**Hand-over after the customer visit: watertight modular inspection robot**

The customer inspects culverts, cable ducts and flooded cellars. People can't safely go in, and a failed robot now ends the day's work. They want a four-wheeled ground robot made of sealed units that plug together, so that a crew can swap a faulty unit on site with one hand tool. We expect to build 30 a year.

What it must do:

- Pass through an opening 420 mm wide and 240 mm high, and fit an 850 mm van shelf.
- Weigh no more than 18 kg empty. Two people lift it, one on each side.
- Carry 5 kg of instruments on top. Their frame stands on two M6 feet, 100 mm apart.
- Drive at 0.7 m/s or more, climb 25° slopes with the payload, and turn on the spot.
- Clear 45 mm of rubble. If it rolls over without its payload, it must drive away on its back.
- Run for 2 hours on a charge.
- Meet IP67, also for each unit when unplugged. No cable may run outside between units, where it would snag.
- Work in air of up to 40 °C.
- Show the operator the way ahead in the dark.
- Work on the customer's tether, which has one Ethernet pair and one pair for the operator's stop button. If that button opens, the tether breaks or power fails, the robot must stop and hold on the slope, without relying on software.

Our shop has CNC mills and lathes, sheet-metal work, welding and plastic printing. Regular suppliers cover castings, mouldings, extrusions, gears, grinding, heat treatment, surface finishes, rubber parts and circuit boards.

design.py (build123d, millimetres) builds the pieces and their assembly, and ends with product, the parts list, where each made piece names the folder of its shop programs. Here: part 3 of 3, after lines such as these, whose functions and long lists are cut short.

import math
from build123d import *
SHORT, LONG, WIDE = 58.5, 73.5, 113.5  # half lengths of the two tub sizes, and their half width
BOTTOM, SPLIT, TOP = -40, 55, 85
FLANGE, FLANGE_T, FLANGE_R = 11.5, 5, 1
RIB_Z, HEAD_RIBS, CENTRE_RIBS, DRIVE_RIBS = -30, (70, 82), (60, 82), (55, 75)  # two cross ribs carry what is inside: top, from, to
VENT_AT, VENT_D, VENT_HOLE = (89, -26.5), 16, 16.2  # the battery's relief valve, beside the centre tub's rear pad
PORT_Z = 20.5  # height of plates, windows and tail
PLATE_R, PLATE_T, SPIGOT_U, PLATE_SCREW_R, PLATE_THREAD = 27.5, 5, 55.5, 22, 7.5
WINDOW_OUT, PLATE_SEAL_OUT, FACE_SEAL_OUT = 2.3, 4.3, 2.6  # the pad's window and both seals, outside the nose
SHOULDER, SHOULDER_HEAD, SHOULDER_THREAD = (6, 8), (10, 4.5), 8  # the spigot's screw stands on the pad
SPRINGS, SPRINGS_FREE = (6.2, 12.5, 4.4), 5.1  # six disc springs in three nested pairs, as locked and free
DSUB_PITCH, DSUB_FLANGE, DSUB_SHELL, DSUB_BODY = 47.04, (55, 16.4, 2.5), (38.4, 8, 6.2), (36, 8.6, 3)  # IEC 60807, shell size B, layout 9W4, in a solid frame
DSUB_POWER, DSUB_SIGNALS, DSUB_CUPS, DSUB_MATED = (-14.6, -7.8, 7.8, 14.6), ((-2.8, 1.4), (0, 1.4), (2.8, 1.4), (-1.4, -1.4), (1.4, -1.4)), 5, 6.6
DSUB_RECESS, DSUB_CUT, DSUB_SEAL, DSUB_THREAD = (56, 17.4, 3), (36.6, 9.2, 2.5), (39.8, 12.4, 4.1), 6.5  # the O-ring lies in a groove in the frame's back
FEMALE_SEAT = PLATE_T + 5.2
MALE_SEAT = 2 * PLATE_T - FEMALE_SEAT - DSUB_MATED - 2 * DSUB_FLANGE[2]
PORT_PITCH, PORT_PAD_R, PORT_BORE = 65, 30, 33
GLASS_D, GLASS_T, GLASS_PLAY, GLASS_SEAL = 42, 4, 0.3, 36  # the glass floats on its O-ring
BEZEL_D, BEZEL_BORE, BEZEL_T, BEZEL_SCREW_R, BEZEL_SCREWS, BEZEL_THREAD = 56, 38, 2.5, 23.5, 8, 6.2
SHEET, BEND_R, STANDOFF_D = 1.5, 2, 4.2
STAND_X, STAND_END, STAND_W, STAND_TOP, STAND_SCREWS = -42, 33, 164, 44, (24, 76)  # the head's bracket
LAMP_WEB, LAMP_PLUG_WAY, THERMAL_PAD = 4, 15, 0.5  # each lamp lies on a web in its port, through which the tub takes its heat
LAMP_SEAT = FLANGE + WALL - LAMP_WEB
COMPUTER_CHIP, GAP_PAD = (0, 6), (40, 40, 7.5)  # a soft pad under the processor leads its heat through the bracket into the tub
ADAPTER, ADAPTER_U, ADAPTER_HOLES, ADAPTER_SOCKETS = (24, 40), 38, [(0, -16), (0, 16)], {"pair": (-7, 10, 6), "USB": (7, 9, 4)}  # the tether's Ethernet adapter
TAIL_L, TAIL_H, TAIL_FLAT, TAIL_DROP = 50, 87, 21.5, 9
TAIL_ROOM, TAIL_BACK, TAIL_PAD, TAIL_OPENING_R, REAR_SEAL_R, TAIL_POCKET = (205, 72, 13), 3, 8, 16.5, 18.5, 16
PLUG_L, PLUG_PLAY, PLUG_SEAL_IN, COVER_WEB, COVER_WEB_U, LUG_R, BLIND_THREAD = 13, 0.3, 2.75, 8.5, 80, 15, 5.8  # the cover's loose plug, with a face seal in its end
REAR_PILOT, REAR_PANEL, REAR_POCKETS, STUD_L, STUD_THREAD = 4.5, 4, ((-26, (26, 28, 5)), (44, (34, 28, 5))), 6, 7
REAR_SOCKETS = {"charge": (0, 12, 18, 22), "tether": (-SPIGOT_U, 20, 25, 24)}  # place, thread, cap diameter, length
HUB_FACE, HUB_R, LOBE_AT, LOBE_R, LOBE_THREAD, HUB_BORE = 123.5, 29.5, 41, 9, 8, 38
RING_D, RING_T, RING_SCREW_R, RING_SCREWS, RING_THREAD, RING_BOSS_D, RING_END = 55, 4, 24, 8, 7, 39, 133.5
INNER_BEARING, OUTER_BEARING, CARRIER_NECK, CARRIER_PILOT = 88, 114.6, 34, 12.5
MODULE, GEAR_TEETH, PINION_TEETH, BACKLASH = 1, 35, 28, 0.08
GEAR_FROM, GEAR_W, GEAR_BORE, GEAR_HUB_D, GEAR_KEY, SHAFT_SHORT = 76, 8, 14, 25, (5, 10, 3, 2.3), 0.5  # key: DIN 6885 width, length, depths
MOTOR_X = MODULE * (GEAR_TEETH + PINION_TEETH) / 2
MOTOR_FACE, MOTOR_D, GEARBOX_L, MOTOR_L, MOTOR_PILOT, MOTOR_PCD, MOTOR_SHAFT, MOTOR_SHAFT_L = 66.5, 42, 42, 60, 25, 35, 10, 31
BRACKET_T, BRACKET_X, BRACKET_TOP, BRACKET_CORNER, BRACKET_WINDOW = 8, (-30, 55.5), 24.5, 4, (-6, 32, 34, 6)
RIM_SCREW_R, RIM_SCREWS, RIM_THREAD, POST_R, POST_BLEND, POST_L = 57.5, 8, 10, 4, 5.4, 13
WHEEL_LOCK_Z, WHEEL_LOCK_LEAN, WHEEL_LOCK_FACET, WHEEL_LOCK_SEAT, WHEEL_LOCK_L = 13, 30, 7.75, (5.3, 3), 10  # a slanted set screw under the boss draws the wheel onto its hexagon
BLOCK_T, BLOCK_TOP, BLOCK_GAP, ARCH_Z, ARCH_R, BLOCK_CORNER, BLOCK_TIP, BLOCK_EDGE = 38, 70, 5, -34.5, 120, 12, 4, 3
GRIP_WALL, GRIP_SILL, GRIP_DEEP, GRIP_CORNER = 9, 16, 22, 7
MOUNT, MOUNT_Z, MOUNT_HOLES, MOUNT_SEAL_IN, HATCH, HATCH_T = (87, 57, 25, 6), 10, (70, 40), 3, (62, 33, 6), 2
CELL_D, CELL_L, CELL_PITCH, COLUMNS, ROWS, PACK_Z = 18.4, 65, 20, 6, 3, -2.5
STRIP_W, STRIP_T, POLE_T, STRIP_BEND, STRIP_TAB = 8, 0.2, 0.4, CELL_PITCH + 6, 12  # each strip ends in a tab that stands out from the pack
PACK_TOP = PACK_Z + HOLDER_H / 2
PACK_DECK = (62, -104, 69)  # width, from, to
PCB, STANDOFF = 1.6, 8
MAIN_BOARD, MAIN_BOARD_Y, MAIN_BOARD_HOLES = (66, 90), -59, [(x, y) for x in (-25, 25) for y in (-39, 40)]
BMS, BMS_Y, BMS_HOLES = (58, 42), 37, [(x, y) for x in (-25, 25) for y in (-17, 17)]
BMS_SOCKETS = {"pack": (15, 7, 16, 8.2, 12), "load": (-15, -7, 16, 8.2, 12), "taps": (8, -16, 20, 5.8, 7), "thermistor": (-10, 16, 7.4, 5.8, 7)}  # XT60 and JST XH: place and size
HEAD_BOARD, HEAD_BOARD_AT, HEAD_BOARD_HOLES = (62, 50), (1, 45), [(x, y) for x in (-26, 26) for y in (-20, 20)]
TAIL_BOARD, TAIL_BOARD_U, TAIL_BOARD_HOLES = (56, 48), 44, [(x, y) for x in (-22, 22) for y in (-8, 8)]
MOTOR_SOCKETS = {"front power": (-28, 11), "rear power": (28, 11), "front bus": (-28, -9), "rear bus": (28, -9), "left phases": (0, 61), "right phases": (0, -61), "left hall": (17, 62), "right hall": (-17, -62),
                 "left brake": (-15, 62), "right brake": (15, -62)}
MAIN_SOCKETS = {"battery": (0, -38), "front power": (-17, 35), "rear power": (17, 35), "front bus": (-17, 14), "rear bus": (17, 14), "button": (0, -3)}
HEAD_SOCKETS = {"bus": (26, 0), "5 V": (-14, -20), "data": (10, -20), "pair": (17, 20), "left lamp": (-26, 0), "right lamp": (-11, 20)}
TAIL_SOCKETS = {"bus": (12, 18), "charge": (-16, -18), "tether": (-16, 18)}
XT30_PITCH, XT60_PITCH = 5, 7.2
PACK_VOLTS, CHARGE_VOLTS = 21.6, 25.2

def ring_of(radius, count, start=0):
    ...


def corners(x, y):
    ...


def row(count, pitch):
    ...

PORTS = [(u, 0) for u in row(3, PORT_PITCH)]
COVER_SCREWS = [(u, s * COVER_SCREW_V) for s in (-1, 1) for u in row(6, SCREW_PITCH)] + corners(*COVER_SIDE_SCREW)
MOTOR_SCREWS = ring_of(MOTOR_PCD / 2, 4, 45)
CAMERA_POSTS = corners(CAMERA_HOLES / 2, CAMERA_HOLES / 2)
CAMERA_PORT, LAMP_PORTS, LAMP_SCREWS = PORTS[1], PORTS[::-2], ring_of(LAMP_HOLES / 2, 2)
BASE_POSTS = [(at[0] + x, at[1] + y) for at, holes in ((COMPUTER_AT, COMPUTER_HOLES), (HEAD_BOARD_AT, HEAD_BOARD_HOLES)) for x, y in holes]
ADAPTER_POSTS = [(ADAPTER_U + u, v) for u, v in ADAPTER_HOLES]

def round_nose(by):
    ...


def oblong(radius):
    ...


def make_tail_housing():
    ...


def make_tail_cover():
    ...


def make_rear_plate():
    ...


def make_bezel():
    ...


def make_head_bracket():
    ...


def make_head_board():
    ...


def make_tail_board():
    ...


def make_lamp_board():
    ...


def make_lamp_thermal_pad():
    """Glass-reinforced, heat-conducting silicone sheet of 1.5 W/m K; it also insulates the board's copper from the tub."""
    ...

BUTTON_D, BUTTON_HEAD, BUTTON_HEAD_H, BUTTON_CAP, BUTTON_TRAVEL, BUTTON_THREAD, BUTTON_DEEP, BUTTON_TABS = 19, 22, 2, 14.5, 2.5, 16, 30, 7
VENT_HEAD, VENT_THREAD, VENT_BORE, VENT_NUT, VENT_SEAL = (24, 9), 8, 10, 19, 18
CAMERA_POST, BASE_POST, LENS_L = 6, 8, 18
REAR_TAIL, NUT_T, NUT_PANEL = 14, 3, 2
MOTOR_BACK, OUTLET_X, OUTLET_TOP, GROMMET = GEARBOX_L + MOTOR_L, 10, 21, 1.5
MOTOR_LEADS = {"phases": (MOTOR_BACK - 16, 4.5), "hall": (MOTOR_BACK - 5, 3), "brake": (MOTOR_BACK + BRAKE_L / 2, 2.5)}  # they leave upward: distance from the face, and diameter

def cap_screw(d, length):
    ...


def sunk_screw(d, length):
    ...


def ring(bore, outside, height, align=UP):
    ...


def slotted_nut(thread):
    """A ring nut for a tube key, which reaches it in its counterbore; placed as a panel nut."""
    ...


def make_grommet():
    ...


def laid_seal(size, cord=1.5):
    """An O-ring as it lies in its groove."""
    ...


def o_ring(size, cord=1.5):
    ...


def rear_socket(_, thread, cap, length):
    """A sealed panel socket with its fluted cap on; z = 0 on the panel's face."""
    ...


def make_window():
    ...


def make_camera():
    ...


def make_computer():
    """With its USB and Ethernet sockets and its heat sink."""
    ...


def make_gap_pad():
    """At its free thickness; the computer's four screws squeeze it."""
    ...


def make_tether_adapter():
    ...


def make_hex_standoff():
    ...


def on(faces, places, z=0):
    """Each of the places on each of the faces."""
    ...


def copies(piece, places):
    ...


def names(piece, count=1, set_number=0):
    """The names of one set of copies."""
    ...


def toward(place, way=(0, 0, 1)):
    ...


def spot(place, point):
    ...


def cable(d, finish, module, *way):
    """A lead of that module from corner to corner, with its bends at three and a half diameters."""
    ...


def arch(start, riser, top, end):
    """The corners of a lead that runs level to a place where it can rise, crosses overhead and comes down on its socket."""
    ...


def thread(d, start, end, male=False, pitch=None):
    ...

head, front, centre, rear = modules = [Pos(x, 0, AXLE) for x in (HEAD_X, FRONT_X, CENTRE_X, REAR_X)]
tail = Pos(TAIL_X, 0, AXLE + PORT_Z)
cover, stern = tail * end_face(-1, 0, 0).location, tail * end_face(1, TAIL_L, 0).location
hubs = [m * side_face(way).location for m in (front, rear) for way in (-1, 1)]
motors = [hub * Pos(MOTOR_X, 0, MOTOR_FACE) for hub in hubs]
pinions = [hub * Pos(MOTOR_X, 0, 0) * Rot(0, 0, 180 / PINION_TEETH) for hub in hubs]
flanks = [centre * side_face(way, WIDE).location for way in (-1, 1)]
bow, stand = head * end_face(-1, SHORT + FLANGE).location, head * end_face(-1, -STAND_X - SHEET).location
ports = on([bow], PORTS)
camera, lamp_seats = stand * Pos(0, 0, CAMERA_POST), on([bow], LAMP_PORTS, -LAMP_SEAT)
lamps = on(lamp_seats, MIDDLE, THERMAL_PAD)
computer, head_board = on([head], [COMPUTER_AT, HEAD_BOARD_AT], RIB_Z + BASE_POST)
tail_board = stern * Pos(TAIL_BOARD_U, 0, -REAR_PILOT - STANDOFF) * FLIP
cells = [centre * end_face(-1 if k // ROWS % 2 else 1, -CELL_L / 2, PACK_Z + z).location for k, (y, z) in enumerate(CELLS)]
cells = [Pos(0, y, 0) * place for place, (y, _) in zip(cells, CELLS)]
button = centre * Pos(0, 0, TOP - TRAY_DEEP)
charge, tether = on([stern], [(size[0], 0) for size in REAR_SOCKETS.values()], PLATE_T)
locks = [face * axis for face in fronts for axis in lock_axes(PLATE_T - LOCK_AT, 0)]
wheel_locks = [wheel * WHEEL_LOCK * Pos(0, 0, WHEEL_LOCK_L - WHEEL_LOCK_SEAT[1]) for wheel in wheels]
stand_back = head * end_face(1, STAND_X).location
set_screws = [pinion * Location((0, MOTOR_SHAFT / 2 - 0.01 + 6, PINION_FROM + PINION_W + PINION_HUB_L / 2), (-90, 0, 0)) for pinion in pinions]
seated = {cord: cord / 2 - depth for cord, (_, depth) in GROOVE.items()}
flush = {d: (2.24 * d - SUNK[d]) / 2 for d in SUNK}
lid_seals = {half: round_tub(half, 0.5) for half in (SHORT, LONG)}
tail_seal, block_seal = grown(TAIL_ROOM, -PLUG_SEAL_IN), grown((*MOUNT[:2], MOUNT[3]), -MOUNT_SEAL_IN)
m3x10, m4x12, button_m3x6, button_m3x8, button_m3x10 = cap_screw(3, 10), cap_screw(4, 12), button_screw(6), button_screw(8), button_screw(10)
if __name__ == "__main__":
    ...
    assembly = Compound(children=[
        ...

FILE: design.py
        *copies(make_window(), ports),  # Window
        *copies(make_bezel(), ports),  # Bezel
        *copies(cap_screw(2.5, 8), on(ports, ring_of(BEZEL_SCREW_R, BEZEL_SCREWS), BEZEL_T)),  # Bezel screw
        head * make_head_bracket(),  # Head bracket
        *copies(cap_screw(4, 6), on([head], corners(*STAND_SCREWS), RIB_Z + SHEET)),  # Head bracket screw
        *copies(ring(2.5, STANDOFF_D, CAMERA_POST), on([stand], CAMERA_POSTS)),  # Camera standoff
        *copies(ring(2.5, STANDOFF_D, BASE_POST), on([head], BASE_POSTS, RIB_Z)),  # Base standoff
        camera * make_camera(),  # Camera
        *copies(make_grommet(), on([stand], PORTS[::-2], SHEET)),  # Grommet
        *copies(make_lamp_thermal_pad(), lamp_seats),  # Lamp thermal pad
        *copies(make_lamp_board(), lamps),  # Lamp board
        computer * Pos(*COMPUTER_CHIP, SHEET - BASE_POST) * make_gap_pad(),  # Computer thermal pad
        computer * make_computer(),  # Computer
        head_board * make_head_board(),  # Head board
        *copies(cap_screw(2.5, 6), on([camera], CAMERA_POSTS, PCB) + on(lamps, LAMP_SCREWS, PCB) + on([head], BASE_POSTS, RIB_Z + BASE_POST + PCB)),  # Head board screw
        *copies(ring(2.5, STANDOFF_D, CAMERA_POST), on([stand_back], ADAPTER_POSTS)),  # Adapter standoff
        stand_back * Pos(ADAPTER_U, 0, CAMERA_POST) * make_tether_adapter(),  # Tether adapter
        *copies(cap_screw(2.5, 6), on([stand_back], ADAPTER_POSTS, CAMERA_POST + PCB)),  # Adapter screw
        # tail
        tail * make_tail_housing(),  # Tail housing
        cover * make_tail_cover(),  # Tail cover
        cover * Pos(0, 0, -PLUG_L - seated[2]) * laid_seal(tail_seal, 2),  # Tail seal
        *copies(sunk_screw(3, 10), on([cover], COVER_SCREWS, flush[3])),  # Tail cover screw
        stern * make_rear_plate(),  # Rear plate
        stern * Pos(0, 0, seated[1.5]) * laid_seal(oblong(REAR_SEAL_R)),  # Rear seal
        charge * rear_socket(*REAR_SOCKETS["charge"]),  # Charge socket
        charge * Pos(0, 0, NUT_PANEL - REAR_PANEL) * slotted_nut(REAR_SOCKETS["charge"][1]),  # Charge socket nut
        tether * rear_socket(*REAR_SOCKETS["tether"]),  # Tether socket
        tether * Pos(0, 0, NUT_PANEL - REAR_PANEL) * slotted_nut(REAR_SOCKETS["tether"][1]),  # Tether socket nut
        *copies(make_hex_standoff(), on([tail_board], TAIL_BOARD_HOLES, -STANDOFF)),  # Tail standoff
        tail_board * make_tail_board(),  # Tail board
        *copies(button_m3x6, on([tail_board], TAIL_BOARD_HOLES, PCB)),  # Tail board screw
    ])

    # ------------------------------------------------------------ pieces
    BLUE, BLACK, DARK, STEEL, RUBBER = "#1d4484 anodised aluminium", "#2c2c2c plastic", "#3a3733 anodised aluminium", "stainless steel", "black rubber"
    made = {
        ("aluminium 6061-T6", BLUE): ["Centre tub", "Head tub", "Drive tub", "Head lid", "Centre lid", "Drive lid", "Tail housing", "Tail cover", "Rim", "Wheel disc"],
        ("aluminium 6061-T6", DARK): ["Bezel", "Bearing carrier"],
        ("aluminium 7075-T6", "#2c2c2c anodised aluminium"): ["Spigot"],
        ("aluminium 6061-T6", "#2c2c2c anodised aluminium"): ["Socket plate", "Spigot plate", "Rear plate"],
        ("aluminium 6061-T6", "aluminium"): ["Motor bracket", "Pinion bridge", "Inner spacer"],
        ("aluminium 5052-H32", "aluminium"): ["Drive deck", "Battery deck", "Head bracket"],
        ("stainless steel 420", STEEL): ["Wheel shaft", "Lock screw"],
        ("alloy steel 42CrMo4", "blackened steel"): ["Wheel gear", "Pinion", "Gear washer"],
        ("PA12", BLACK): ["Side block", "Block hatch", "Cell holder"],
        ("silicone", "grey rubber"): ["Lamp thermal pad"],
        ("FR4", "green plastic"): ["Motor board", "Main board", "Head board", "Lamp board", "Tail board"],
    }
    pieces = {name: {"folder": name.lower().replace(" ", "_"), "material": material, "finish": finish} for (material, finish), kinds in made.items() for name in kinds}
    for standard, kinds in {
        "ISO4762 M3x10": ["Lid screw", "Carrier screw"], "ISO7380 M3x10": ["Plate screw"], "ISO7380 M3x8": ["Spigot plate screw", "Connector screw", "Deck screw"],
        "ISO7380 M3x6": ["Board screw", "Tail board screw"], "ISO4762 M3x30": ["Bridge screw"], "ISO7089 M4": ["Holder washer"],
        "ISO4762 M4x12": ["Foot screw", "Holder screw"], "ISO4762 M4x10": ["Motor screw"], "ISO4762 M4x6": ["Head bracket screw"],
        "ISO4762 M2.5x8": ["Bezel screw"], "ISO4762 M2.5x6": ["Head board screw", "Adapter screw"], "ISO10642 M4x12": ["Disc screw"], "ISO10642 M3x10": ["Tail cover screw"],
        "ISO2338 4x10": ["Dowel"], "ISO2338 3x8": ["Bridge dowel"], "BEARING 6903": ["Bearing outer ring", "Bearing inner ring"],
        "BEARING 6003": ["Wheel bearing outer ring", "Wheel bearing inner ring"], "BEARING 6800": ["Pinion bearing outer ring", "Pinion bearing inner ring"],
        f"STANDOFF M3x{STANDOFF}": ["Deck standoff"], f"STANDOFF M2.5x{CAMERA_POST}": ["Camera standoff", "Adapter standoff"], f"STANDOFF M2.5x{BASE_POST}": ["Base standoff"],
    }.items():
        pieces |= {name: {"bought": standard, "finish": STEEL} for name in kinds}
    for name, seal in {"Short lid seal": o_ring(lid_seals[SHORT], 2), "Long lid seal": o_ring(lid_seals[LONG], 2), "Plate seal": o_ring(round_nose(PLATE_SEAL_OUT)),
                       "Joint seal": o_ring(round_nose(FACE_SEAL_OUT)), "Tail seal": o_ring(tail_seal, 2), "Rear seal": o_ring(oblong(REAR_SEAL_R)),
                       "Connector seal": o_ring(DSUB_SEAL), "Block seal": o_ring(block_seal), "Valve seal": f"ORING {VENT_SEAL}x1.5",
                       "Carrier seal": f"ORING {HUB_BORE}x1.5", "Window seal": f"ORING {GLASS_SEAL}x1.5", "Button seal": f"ORING {BUTTON_D}x1"}.items():
        pieces[name] = {"bought": seal, "material": "rubber NBR", "finish": RUBBER}

    def unit(bought, material, finish, grams, *threads):
        return {"bought": bought, "material": material, "finish": finish, "grams": grams, **({"threads": list(threads)} if threads else {})}

    def along_z(d, start, end, male=False, pitch=None):
        return thread(d, (0, 0, start), (0, 0, end), male, pitch)

    GEAR_MOTOR = "brushless planetary gear motor 42 mm, 24 V, 60 W, 3600 rpm, 35:1, 4.1 N m rated, 6.5 peak, 240 N radial, Hall sensors, spring-applied brake 0.15 N m that opens from 17 V"
    VALVE = "pressure relief valve M16 x 1.5, opens outward at 0.3 bar, IP68"
    BUTTON = "sealed panel push button 19 mm, IP68, latching, flush, 5 A, lit 12 V"
    CHARGE, TETHER = "sealed panel socket M12, 2 pins, 30 V 5 A, IP68, with cap", "sealed panel socket M20, 4 pins, for one Ethernet pair and the stop loop, IP68, with cap"
    PATCH = ", with a locking patch to DIN 267-28"  # the other screws that go into metal are set with medium thread locker, which also seals the discs' screws; the lock screws are greased
    sealing_screw = unit("sealing cap screw M4 x 10, with an O-ring under its head", "stainless steel 304", STEEL, 2, along_z(4, 0, -10, True))
    pieces |= {
        "Test screw": sealing_screw,
        "Block screw": sealing_screw,
        # each stack pulls with 0.8 kN at rest and 1.2 kN when locked; less 0.3 kN for the seal, on a lever of 27.5, the joint stays shut up to 57 N m, and then hangs on the two pins
        "Spigot springs": unit(f"stack of 6 disc springs DIN 2093 A, 12.5 x 6.2 x 0.7, stainless, three nested pairs in series, {SPRINGS_FREE} free", "stainless spring steel 301", STEEL, 3.1),
        "Spigot screw": unit(f"shoulder screw 6 x 8, M5 x 8, A2-70{PATCH}", "stainless steel 304", STEEL, 5.5, along_z(5, 0, -SHOULDER_THREAD, True)),
        "Pinion screw": unit(f"set screw ISO4026 M4 x 6, 45H{PATCH}", "alloy steel 42CrMo4", "blackened steel", 0.4, along_z(4, 0, -6, True)),

        "Gear screw": unit(f"socket cap screw M5 x 12, A2-70{PATCH}", "stainless steel 304", STEEL, 3.7, along_z(5, 0, -12, True)),
        "Wheel screw": unit(f"set screw ISO4026 M5 x {WHEEL_LOCK_L}, stainless{PATCH}", "stainless steel 316", STEEL, 1.1, along_z(5, 0, -WHEEL_LOCK_L, True)),
        "Desiccant": unit("self-adhesive silica gel pad 50 x 16 x 5", "paper", "white plastic", 3),
        # the rear sockets and the sealing screws come with their own gaskets, which aren't drawn
        "Bus socket": unit("sealed D-sub connector 9W4, shell B, female, solid frame, IP67 unmated, 20 A power contacts", "brass", "gold", 19),
        "Bus plug": unit("sealed D-sub connector 9W4, shell B, male, solid frame, IP67 unmated, 20 A power contacts", "brass", "gold", 18),
        "Circlip": {**unit("bore circlip DIN 472 35 x 1.5, groove 37 x 1.6", "spring steel", "blackened spring steel", 3.5), "flexible": True},
        # the open side is packed with waterproof grease, and the shaft's collar shields it
        "Shaft seal": unit("rotary shaft seal 22 x 35 x 7, type A, nbr, stainless spring", "rubber", RUBBER, 9),
        "Gear key": unit("parallel key DIN6885 A 5 x 5 x 10, steel C45", "steel C45", "bright steel", 1.8),
        "Pinion key": unit("parallel key DIN6885 A 3 x 3 x 16, steel C45", "steel C45", "bright steel", 1.1),
        "Gearbox": unit(GEAR_MOTOR, "steel", "steel", 280, *[thread(4, (x, y, 0), (x, y, -8)) for x, y in MOTOR_SCREWS]),
        "Motor": unit(GEAR_MOTOR, "steel", "black paint", 300),
        "Brake": unit(GEAR_MOTOR, "steel", "zinc steel", 70),
        "Motor shaft": unit(GEAR_MOTOR, "steel C45", "steel", 17),
        "Tyre": unit("airless honeycomb scooter tyre 8.5 x 2", "rubber NR", "#383838 rubber", 580),
        "Block insert": {"bought": "INSERT M4x8", "finish": "brass"},
        "Holder insert": {"bought": "INSERT M3x6", "finish": "brass"},
        "Cell": unit("lithium-ion cell 18650, 3.6 V 3.4 Ah, 10 A", "steel DC01", "#2f9e7a paint", 46),  # the material is that of its can, to which the strips are welded
        "Link strip": unit(f"pure nickel ladder strip 8 x 0.2, pitch {CELL_PITCH}, for six cells, with a solder tab", "nickel", "nickel", 1.9),
        "Pole strip": unit("nickel-clad copper strip 8 x 0.4, for spot welding, 30 A", "nickel", "nickel", 1.8),
        "Cell ring": unit("self-adhesive fish-paper insulating ring 17.5 x 7.5 x 0.25", "paper", "#3f6b55 paint", 0.06),
        "Pack tape": unit("self-adhesive fish-paper tape 50 x 0.25, cut 120 long", "paper", "#3f6b55 paint", 1.8),
        "Relief valve": unit(VALVE, "aluminium 6061-T6", DARK, 12, along_z(VENT_D, 0, -VENT_THREAD, True, 1.5)),
        "Valve nut": unit(VALVE, "nickel brass", "nickel", 3, along_z(VENT_D, -NUT_PANEL, -NUT_PANEL - NUT_T, False, 1.5)),
        "Grommet": unit("open grommet 12 x 8, for sheet of 1.5", "rubber", RUBBER, 0.6),
        "Protection board": unit("battery protection board (BMS) 6S 30 A, with balancer, thermistor and keyed sockets", "FR4", "green plastic", 26),
        "Button body": unit(BUTTON, "stainless steel 304", STEEL, 21.6, along_z(BUTTON_D, 0, -BUTTON_THREAD, True, 1)),
        "Button cap": unit(BUTTON, "stainless steel 304", STEEL, 3.6),
        "Button nut": unit(BUTTON, "nickel brass", "nickel", 4.2, along_z(BUTTON_D, -NUT_PANEL, -NUT_PANEL - NUT_T, False, 1)),
        "Window": unit(f"toughened glass disc {GLASS_D} x {GLASS_T}, ground to 0.1 in thickness", "glass", "clear", 14),
        "Camera": unit("USB board camera 40 x 40, 5 V 1 W, M12 lens", "FR4", "black plastic", 15),
        "Computer": unit("single-board video computer 85 x 56, 5 V 5 W, with heat sink, USB and SPI", "FR4", "green plastic", 70),
        "Computer thermal pad": unit("self-adhesive thermal gap pad 40 x 40 x 7.5, 3 W/m K, insulating, Shore 00 25", "silicone", "grey rubber", 34),
        "Tether adapter": unit("USB adapter board for single-pair Ethernet (10BASE-T1L) 40 x 24, 5 V 0.5 W", "FR4", "green plastic", 6),
        "Charge socket": unit(CHARGE, "brass", "nickel", 24, along_z(12, 0, -REAR_TAIL, True, 1)),
        "Charge socket nut": unit(CHARGE, "brass", "nickel", 3, along_z(12, -NUT_PANEL, -NUT_PANEL - NUT_T, False, 1)),
        "Tether socket": unit(TETHER, "brass", "nickel", 48, along_z(20, 0, -REAR_TAIL, True, 1)),
        "Tether socket nut": unit(TETHER, "brass", "nickel", 5, along_z(20, -NUT_PANEL, -NUT_PANEL - NUT_T, False, 1)),
        "Tail standoff": unit(f"male-female hexagon standoff M3 x {STANDOFF} + {STUD_L}, 5.5 across flats, brass", "brass", "brass", 1.78, along_z(3, -0.75, -STUD_L, True), along_z(3, STANDOFF, STANDOFF - 6)),
    }

    # ------------------------------------------------------------ motion
    CORNERS = ["front left", "front right", "rear left", "rear right"]
    one = lambda piece, k=0: f"{piece}-{k + 1}"
    bodies = {"centre": ["Centre tub-1"], "button": ["Button cap-1"]}
    joints = [{"name": "main switch", "type": "slide", "on": "centre", "moves": "button", "at": spot(button, (0, 0, BUTTON_HEAD_H)), "axis": [0, 0, -1], "range": [0, BUTTON_TRAVEL], "holds_by": ["Button cap-1", "Button body-1"]}]
    couples, drives, joins = [], [], []
    for k, corner in enumerate(CORNERS):
        wheel, motor = f"{corner} wheel", f"{corner} motor"
        turning = ["Wheel shaft", "Inner spacer", "Gear key", "Wheel gear", "Gear washer", "Gear screw", "Rim", "Wheel screw", "Tyre", "Wheel disc", "Bearing inner ring", "Wheel bearing inner ring"]
        bodies[wheel] = [one(piece, k) for piece in turning] + names("Disc screw", RIM_SCREWS, k)
        bodies[motor] = [one(piece, k) for piece in ("Motor shaft", "Pinion key", "Pinion", "Pinion screw", "Pinion bearing inner ring")]
        joints.append({"name": wheel, "type": "hinge", "on": "centre", "moves": wheel, "at": spot(hubs[k], (0, 0, OUTER_BEARING)), "axis": [0, -1, 0]})
        joints.append({"name": motor, "type": "hinge", "on": "centre", "moves": motor, "at": spot(motors[k], (0, 0, 0)), "axis": [0, -1, 0]})
        # the "motor" joint is the gearbox's output shaft; the spur pair has induction-hardened teeth and runs in grease
        couples.append({"follows": motor, "drive": wheel, "ratio": -GEAR_TEETH / PINION_TEETH, "between": [one("Pinion", k), one("Wheel gear", k)]})
        # 0.159 N m x 35 x 0.74 in the gearbox, x 1.25 x 0.97 in the spur pair; the controller limits the current to 1.5 times that; 3100 rpm on the pack's 21.6 V
        # the brake holds 6.5 N m at the wheel; of the 456 N on the teeth at peak, the bridge's bearing takes 250 and the gearbox 206
        drives.append({"joint": wheel, "by": [one("Gearbox", k), one("Motor shaft", k)], "rated": 5, "peak": 7.5, "speed": 425, "brake": True})
        joins += [[one("Shaft seal", k), one("Bearing carrier", k), "press"], [one("Circlip", k), one("Bearing carrier", k), "snap"], [one("Tyre", k), one("Rim", k), "press"]]
        joins += [[dowel, one("Drive tub", k // 2), "press"] for dowel in names("Dowel", 2, k)]
        joins += [[dowel, one("Motor bracket", k), "press"] for dowel in names("Bridge dowel", 2, k)] + [[one("Pinion bearing outer ring", k), one("Pinion bridge", k), "press"]]
    for k, host in enumerate(["Head lid-1", "Drive lid-1", "Centre lid-1", "Drive lid-2", "Tail cover-1"]):
        joins.append([one("Desiccant", k), host, "glue"])
    # the standoffs clinch themselves into their sheets, and are drawn without their heads
    for k, host in enumerate(["Drive deck-1", "Drive deck-2", "Battery deck-1"]):
        joins += [[post, host, "press"] for post in names("Deck standoff", 8, k)]
    joins += [[grommet, "Head bracket-1", "snap"] for grommet in names("Grommet", 2)] + [["Computer thermal pad-1", "Head bracket-1", "glue"]]
    joins += [[post, "Head bracket-1", "press"] for post in names("Camera standoff", 4) + names("Base standoff", 8) + names("Adapter standoff", 2)]
    for k in range(2):
        joins += [[one("Block hatch", k), one("Side block", k), "glue"]]
        # the knurled inserts are melted in
        joins += [[insert, one("Side block", k), "press"] for insert in names("Block insert", 4, k)]
        joins += [[insert, one("Cell holder", k), "press"] for insert in names("Holder insert", 2, k)]
        joins += [[piece, one("Cell holder", k), "glue"] for piece in names("Cell", COLUMNS * ROWS) + [one("Pack tape", k)]]
        joins += [[one("Pole strip", k), "Cell holder-2", "glue"]]
    joins += [[one("Cell ring", k), one("Cell", k), "glue"] for k in range(COLUMNS * ROWS)]
    strips = {"Link strip-1": (0, 1), "Link strip-2": (2, 3), "Link strip-3": (4, 5), "Link strip-4": (1, 2), "Link strip-5": (3, 4), "Pole strip-1": (0,), "Pole strip-2": (5,)}
    joins += [[strip, cell, "weld"] for strip, columns in strips.items() for column in columns for cell in names("Cell", ROWS, column)]  # spot welds, made after the leads are soldered to the tabs

    # ------------------------------------------------------------ order of assembly
    ABOVE, BELOW, AHEAD, ASTERN = [0, 0, 1], [0, 0, -1], [-1, 0, 0], [1, 0, 0]

    def put(what, way=None, travel=20):
        return {"put": [what] if isinstance(what, str) else what, **({"from": way, "travel": travel} if way else {})}

    def group(name, *steps):
        return {"group": name, "steps": list(steps)}

    def wheel_drive(k):
        """The motor on its bracket, and the hub cartridge that goes into mesh with it."""
        out, inward = toward(hubs[k]), toward(hubs[k], (0, 0, -1))
        bearing = lambda name: [one(f"{name} outer ring", k), one(f"{name} inner ring", k)]
        return [
            group(f"bridge {k + 1}", put(one("Pinion bridge", k)), put(bearing("Pinion bearing"), inward, 25)),
            group(f"motor {k + 1}", put(one("Motor bracket", k)), put(names("Bridge dowel", 2, k), out), put([one(p, k) for p in ("Gearbox", "Motor", "Brake", "Motor shaft")], inward, 45),
                  put(names("Motor screw", 4, k), out, 40), put(one("Pinion key", k), toward(pinions[k], (1, 0, 0)), 25), put(one("Pinion", k), out, 30), put(one("Pinion screw", k), toward(set_screws[k])),
                  put(f"@bridge {k + 1}", out, 30), put(names("Bridge screw", 2, k), out, 40)),
            group(f"hub {k + 1}", put(one("Bearing carrier", k)), put(bearing("Wheel bearing"), out, 25), put(one("Circlip", k), out), put(one("Shaft seal", k), out),
                  put(one("Wheel shaft", k), out, 65), put(one("Inner spacer", k), inward, 45), put(bearing("Bearing"), inward, 25),
                  {"put": [one("Gear key", k)], "path": [toward(hubs[k], (GEAR_KEY[2] + 0.3, 0, 0)), toward(hubs[k], (0, 0, -20))]},
                  put(one("Wheel gear", k), inward), put(one("Gear washer", k), inward), put(one("Gear screw", k), inward), put(one("Carrier seal", k), inward, 55))]

    def socket_side(k):
        return [put(one("Plate seal", k), AHEAD), put(one("Socket plate", k), AHEAD), put(names("Plate screw", 14, k), AHEAD),
                put(one("Connector seal", k), AHEAD), put(one("Bus socket", k), AHEAD), put(names("Connector screw", 2, k), AHEAD)]

    def spigot_side(k):
        return [put(one("Plate seal", 4 + k), ASTERN), put(one("Spigot plate", k), ASTERN, 30), put(names("Spigot plate screw", 14, k), ASTERN),
                put(one("Connector seal", 4 + k), ASTERN, 35), put(one("Bus plug", k), ASTERN, 35), put(names("Connector screw", 2, 4 + k), ASTERN, 30), put(one("Joint seal", k), ASTERN),
                put(names("Spigot", 2, k), ASTERN), put(names("Spigot springs", 2, k), ASTERN, 25), put(names("Spigot screw", 2, k), ASTERN, 35), put(one("Test screw", k), BELOW, 50)]

    def closed(k, seal):
        return [put(seal, ABOVE), put(f"@lid {k + 1}", ABOVE, 50), put(names("Lid screw", 24, k), ABOVE, 40)]

    def boarded(k, boards):
        return [put(f"@deck {k + 1}", ABOVE, 45), put(names("Deck screw", 4, k), ABOVE, 45), put(boards, ABOVE, 40), put(names("Board screw", 8, k), ABOVE, 40)]

    order = [step for k in range(4) for step in wheel_drive(k)]
    order += [group(f"deck {k + 1}", put(plate), put(names("Deck standoff", 8, k), BELOW)) for k, plate in enumerate(["Drive deck-1", "Drive deck-2", "Battery deck-1"])]
    switch = [put("Button seal-1", ABOVE), put(["Button body-1", "Button cap-1"], ABOVE, 50), put("Button nut-1", BELOW, 45)]
    order += [group(f"lid {k + 1}", put(top), put(one("Desiccant", k), BELOW, 30), *(switch if k == 2 else [])) for k, top in enumerate(["Head lid-1", "Drive lid-1", "Centre lid-1", "Drive lid-2"])]
    order += [group(f"block {k + 1}", put(one("Side block", k)), *[put(what, toward(flanks[k], (0, 0, -1))) for what in (names("Block insert", 4, k), one("Block hatch", k), one("Block seal", k))]) for k in range(2)]
    order += [group(f"cell {k + 1}", put(one("Cell", k)), put(one("Cell ring", k), toward(cell))) for k, cell in enumerate(cells)]
    order += [
        group("battery", put("Cell holder-1"), *[put(f"@cell {k + 1}", ASTERN) for k in range(len(cells))], put("Cell holder-2", ASTERN), put(names("Link strip", 3), AHEAD),
              put(names("Link strip", 5)[3:] + names("Pole strip", 2), ASTERN), put("Pack tape-1", AHEAD), put("Pack tape-2", ASTERN), put(names("Holder insert", 4), ABOVE)),
        group("valve", put("Relief valve-1"), put("Valve seal-1", AHEAD)),
        group("head bracket", put("Head bracket-1"), put(names("Base standoff", 8), BELOW), put(names("Camera standoff", 4), ASTERN, 25),
              put(names("Adapter standoff", 2), AHEAD, 25), put(names("Grommet", 2), AHEAD), put("Camera-1", AHEAD), put(names("Head board screw", 4), AHEAD), put("Computer thermal pad-1", ABOVE, 70),
              put("Computer-1", ABOVE, 70), put("Head board-1", ABOVE, 70), put(names("Head board screw", 8, 1), ABOVE, 80), put("Tether adapter-1", ASTERN), put(names("Adapter screw", 2), ASTERN)),
        group("head", put("Head tub-1"), {"put": ["@head bracket"], "path": [[0, 0, 1], [11, 0, 0], [0, 0, 95]]}, put(names("Head bracket screw", 4), ABOVE, 100),
              put(names("Lamp thermal pad", 2), AHEAD), put(names("Lamp board", 2), AHEAD), put(names("Head board screw", 4, 1), AHEAD),
              put(names("Window seal", 3), AHEAD), put(names("Window", 3), AHEAD), put(names("Bezel", 3), AHEAD), put(names("Bezel screw", 3 * BEZEL_SCREWS), AHEAD),
              *spigot_side(0), *closed(0, "Short lid seal-1"))]
    for n, name in enumerate(["front drive", "rear drive"]):
        steps = [put(one("Drive tub", n)), put(names("Dowel", 4, n), ABOVE, 100)]
        for k in (2 * n, 2 * n + 1):
            steps += [put(f"@motor {k + 1}", ABOVE, 100), put(names("Foot screw", 2, k), ABOVE, 100), put(f"@hub {k + 1}", toward(hubs[k]), 55), put(names("Carrier screw", RING_SCREWS, k), toward(hubs[k]), 40)]
        order.append(group(name, *steps, *socket_side(2 * n), *spigot_side(2 * n + 1), *boarded(n, one("Motor board", n)), *closed(2 * n + 1, one("Long lid seal", n))))
    order += [
        group("tail cover", put("Tail cover-1"), put("Desiccant-5", ASTERN), put("Tail seal-1", ASTERN), *socket_side(3)),
        group("rear plate", put("Rear plate-1"), put(["Charge socket-1", "Tether socket-1"], ASTERN), put(["Charge socket nut-1", "Tether socket nut-1"], AHEAD), put(names("Tail standoff", 4), AHEAD), put("Test screw-5", ASTERN)),
        group("tail", put("Tail housing-1"), put("Rear seal-1", ASTERN), put("@rear plate", ASTERN), put(names("Plate screw", 14, 4), ASTERN), put("Tail board-1", AHEAD, 45),
              put(names("Tail board screw", 4), AHEAD, 45), put("@tail cover", AHEAD), put(names("Tail cover screw", len(COVER_SCREWS)), AHEAD)),
        put("Centre tub-1"), put("@valve", ASTERN), put("Valve nut-1", AHEAD)]
    for k in range(2):
        order += [put(f"@block {k + 1}", toward(flanks[k])), put(names("Block screw", 4, k), toward(flanks[k], (0, 0, -1)))]
    order += [put("@battery", ABOVE, 100), put(names("Holder washer", 4), ABOVE, 100), put(names("Holder screw", 4), ABOVE, 100), *socket_side(1), *spigot_side(2), *boarded(2, ["Main board-1", "Protection board-1"]), *closed(2, "Short lid seal-2")]
    for name, way, k in (("front drive", AHEAD, 1), ("head", AHEAD, 0), ("rear drive", ASTERN, 2), ("tail", ASTERN, 3)):
        order += [put(f"@{name}", way, 40), *[put(one("Lock screw", n), toward(locks[n]), 70) for n in (2 * k, 2 * k + 1)]]
    for k, hub in enumerate(hubs):
        order += [group(f"wheel {k + 1}", put(one("Rim", k)), put(one("Tyre", k), toward(hub), 60), put(one("Wheel disc", k), toward(hub)), put(names("Disc screw", RIM_SCREWS, k), toward(hub))),
                  put(f"@wheel {k + 1}", toward(hub), 30), put(one("Wheel screw", k), toward(wheel_locks[k]))]

    # ------------------------------------------------------------ cables
    # Rails. Pack 6S3P, 21.6 V (18 to 25.2), 10 Ah, behind its protection board (30 A, thermistor) and the main board's 25 A fuse.
    #   VL, 21.6 V, 2 A: main switch (the lid button drives its MOSFET) -> bus contact A3 -> the 5 V or 3.3 V converter of each board.
    #   VM, 21.6 V, 10.3 A a drive module: three MOSFETs with a soft start, on only while the logic rail is and the stop loop is closed -> A1.
    #   Ground on A2. CHG, 25.2 V, 2 A: charge socket -> tail board (fuse) -> A4 -> main board (diode, fuse) -> pack. CAN, enable and one Ethernet pair on the five signal pins.
    # Stop loop: VL -> tail board -> tether -> the operator's stop button, normally closed -> tether -> enable line. When it opens, with no software in the way,
    #   one transistor on each motor board locks its upper switches off and drops its brakes, and the main board switches VM off. The lid button does the same by cutting VL.
    # Each motor (3.3 A rated, 5 A peak): three half bridges, a shunt and its amplifier on its module's motor board, by a phase lead; its Hall sensors by a second lead;
    #   its brake (0.15 A from VM to open) by a third, from a MOSFET of that board.
    # Camera and tether adapter: USB leads to the computer; the adapter's pair, the CAN controller (SPI), the computer's 5 V (1 A) and both lamps (21.6 V, 0.08 A and 120 lm each): head board.
    #   There the 5 V lead ends in a JST XH plug, the pair in a ZH and the lamps' leads in a PH, so that none fits another kind's socket.
    # Inertial sensor: on the main board. No fan.
    # A lead of several cores is drawn as one, to the middle of its socket and without its plug
    POWER_WIRE, PACK_WIRE, LOOM, LEAD, SENSE_WIRE = 3, 3.4, 3.5, 2.5, 1.2  # 16 AWG, 14 AWG, 8 cores, 2 to 4 cores, 26 AWG
    cups = lambda way, half: way * (half + FLANGE + (MALE_SEAT if way > 0 else FEMALE_SEAT) - DSUB_BODY[2] - DSUB_CUPS)
    drive_top, pack_top, head_top = (z + PCB for z in (BRACKET_TOP + STANDOFF, PACK_TOP + STANDOFF, RIB_Z + BASE_POST))
    cables = []
    for module, half, risers, sockets, middle, top in ((front, LONG, (58, 52.5), MOTOR_SOCKETS, 0, drive_top), (rear, LONG, (58, 52.5), MOTOR_SOCKETS, 0, drive_top), (centre, SHORT, (42, 37.5), MAIN_SOCKETS, MAIN_BOARD_Y, pack_top)):
        for way, end, riser in zip((-1, 1), ("front", "rear"), risers):
            (x, y), (bus_x, bus_y) = sockets[f"{end} power"], sockets[f"{end} bus"]
            for cup, pin, colour in zip(DSUB_POWER[2:], row(2, XT30_PITCH), ("black", "red")):
                cables.append(cable(POWER_WIRE, colour, module, *arch((cups(way, half), cup, PORT_Z), (way * riser, cup), top + 25, (x, middle + y + pin, top))))
            cables.append(cable(LOOM, "grey", module, *arch((cups(way, half), 0, PORT_Z), (way * riser, 0), top + 25, (bus_x, middle + bus_y, top))))
    for module in (front, rear):
        for way, side in ((1, "left"), (-1, "right")):
            for (kind, (back, d)), over in zip(MOTOR_LEADS.items(), (30, 21, 35)):
                outlet, socket = (way * (MOTOR_X + OUTLET_X), way * (back - MOTOR_FACE)), MOTOR_SOCKETS[f"{side} {kind}"]
                cables.append(cable(d, "black", module, (*outlet, OUTLET_TOP), (*outlet, drive_top + over), (*socket, drive_top + over), (*socket, drive_top)))

    def from_tab(way, column, out, aside, reach, below, top, end):
        """A lead that leaves a strip's tab sideways and rises clear of it."""
        x, y = way * (CELL_L / 2 + out), row(COLUMNS, CELL_PITCH)[column]
        return arch((x, y + aside * STRIP_W / 2, PACK_Z + STRIP_BEND - below), (x, y + aside * reach), pack_top + top, end)

    on_bms = lambda name, pin=0: (BMS_SOCKETS[name][0] + pin, BMS_Y + BMS_SOCKETS[name][1], pack_top)
    battery_y, button_y, poles_x = MAIN_BOARD_Y + MAIN_SOCKETS["battery"][1], MAIN_BOARD_Y + MAIN_SOCKETS["button"][1], row(2, XT60_PITCH)
    cables += [
        cable(PACK_WIRE, "red", centre, *from_tab(1, 0, 9, -1, 18, 1.6, 30, on_bms("pack", poles_x[1]))),
        cable(PACK_WIRE, "black", centre, *from_tab(1, 5, 9, 1, 18, 1.6, 18, on_bms("pack", poles_x[0]))),
        *[cable(PACK_WIRE, colour, centre, start := on_bms("load", pin), (*start[:2], pack_top + 30), (pin - 19, -20, pack_top + 30), (pin, battery_y, pack_top + 30), (pin, battery_y, pack_top))
          for pin, colour in zip(poles_x, ("black", "red"))],
        *[cable(SENSE_WIRE, "white", centre, *from_tab(way, column, 9, 1 if column == 0 else -1, 9, 0.6, 12 + 1.3 * k, on_bms("taps", pin)))
          for k, ((way, column), pin) in enumerate(zip(((1, 5), (-1, 4), (1, 4), (-1, 2), (1, 2), (-1, 0), (1, 0)), row(COLUMNS + 1, 2.5)))],  # one tap on each strip
        cable(SENSE_WIRE, "blue", centre, *arch((0, row(COLUMNS, CELL_PITCH)[-1] + CELL_D / 2, PACK_Z + CELL_PITCH), (0, PACK_DECK[2] + 5), pack_top + 12, on_bms("thermistor"))),
        # the button's leads have a loop, so that the lid lifts far enough to unplug them
        *[cable(SENSE_WIRE, colour, centre, (x, y, 44), *[(pin, *at) for at in ((-11, 44), (-20, 59), (button_y - 24, 59), (button_y - 24, 50), (button_y, 50), (button_y, pack_top))])
          for (x, y), pin, colour in zip(((-4.75, -1.4), (-0.9, 0), (0.4, -6), (4.75, -1.4)), row(4, 2.5), ("yellow", "yellow", "red", "black"))]]
    plugged = {name: (HEAD_BOARD_AT[0] + x, HEAD_BOARD_AT[1] + y) for name, (x, y) in HEAD_SOCKETS.items()}
    down = lambda at, z: [(*at, z), (*at, head_top)]
    lamp_x = LAMP_SEAT - THERMAL_PAD - SHORT - FLANGE
    off_adapter = lambda name, x: [(along, ADAPTER_U, PORT_Z + ADAPTER_SOCKETS[name][0]) for along in (STAND_X + CAMERA_POST + PCB, x)]
    cables += [
        cable(LOOM, "grey", head, (cups(1, SHORT), 0, PORT_Z), (36, 0, PORT_Z), *down(plugged["bus"], PORT_Z)),
        cable(LEAD, "red", head, *down(plugged["5 V"], 0)[::-1], *down((-22, 0), 0)),
        cable(LEAD, "grey", head, *down(plugged["data"], 0)[::-1], *down((22, 0), 0)),
        cable(LEAD, "black", head, (STAND_X + SHEET - CAMERA_POST + 3.5, 0, PORT_Z), (-16, 0, PORT_Z), (-10, -58, PORT_Z), (-10, -58, head_top + 15)),
        cable(LEAD, "blue", head, *off_adapter("pair", -10), *down(plugged["pair"], PORT_Z + ADAPTER_SOCKETS["pair"][0])),
        cable(LEAD, "black", head, *off_adapter("USB", -8), (10, -58, PORT_Z + ADAPTER_SOCKETS["USB"][0]), (10, -58, head_top + 15)),
        cable(LEAD, "white", head, (lamp_x, PORT_PITCH, PORT_Z), *down(plugged["right lamp"], PORT_Z)),
        cable(LEAD, "white", head, (lamp_x, -PORT_PITCH, PORT_Z), (-28, -PORT_PITCH, PORT_Z), (-22, -30, 36), (-22, 20, 36), *down(plugged["left lamp"], 36))]
    onto = lambda name, x: [(along, TAIL_BOARD_U + TAIL_SOCKETS[name][0], -TAIL_SOCKETS[name][1]) for along in (x, TAIL_L - REAR_PILOT - STANDOFF - PCB)]
    socket_x = TAIL_L + PLATE_T - REAR_TAIL
    cables += [
        # the bus lead has a loop of 200, so that the cover can lie beside the housing while it is plugged
        cable(LOOM, "grey", tail, (cups(-1, -FLANGE), 0, 0), (17, 0, 0), (17, -80, 0), (17, -80, 26), (17, onto("bus", 17)[0][1], 26), *onto("bus", 17)),
        cable(LEAD, "red", tail, (socket_x, 0, 0), (24, 0, 0), *onto("charge", 21)),
        cable(LEAD, "blue", tail, (socket_x, -SPIGOT_U, 0), (26, -SPIGOT_U, 0), (24, -25, -TAIL_SOCKETS["tether"][1]), *onto("tether", 24))]

    product = {
        "name": "Sfynx Modulo-1 modular inspection robot",
        "yearly": 30,
        "pieces": pieces,
        "bodies": bodies,
        "joins": joins,
        "joints": joints,
        "couples": couples,
        "drives": drives,
        "rolls": {"along": AHEAD, "wheels": [[f"{corner} wheel", one("Tyre", k)] for k, corner in enumerate(CORNERS)]},
        "tools": [{"on": "Centre lid-1", "at": spot(centre, (0, 0, TOP)), "payload_kg": 5}],
        "carries": [{"on": ["Centre lid-1"], "newtons": 50}],
        "cables": cables,
        "order": order,
        "show": [{"move": {"main switch": BUTTON_TRAVEL}, "seconds": 0.5}, {"light": True, "seconds": 0.5},
                 {"move": {"roll": 660}, "seconds": 2}, {"move": {"roll": -220}, "seconds": 2}, {"move": {"roll": 0}, "seconds": 1}],
        "spec": {"grams": 18000, "volts": PACK_VOLTS, "watts": 90, "ip": 67, "run_hours": 2,
                 # one of the four wheels at its peak torque; one of the two grips with half the laden weight
                 "loads": [{"joint": "front left wheel", "newton_metres": 7.5},
                           {"on": "Side block-1", "newtons": 125, "way": ABOVE, "at": spot(flanks[0], (0, BLOCK_TOP - GRIP_WALL, MOUNT[2] + BLOCK_T - GRIP_DEEP / 2))}]},
    }
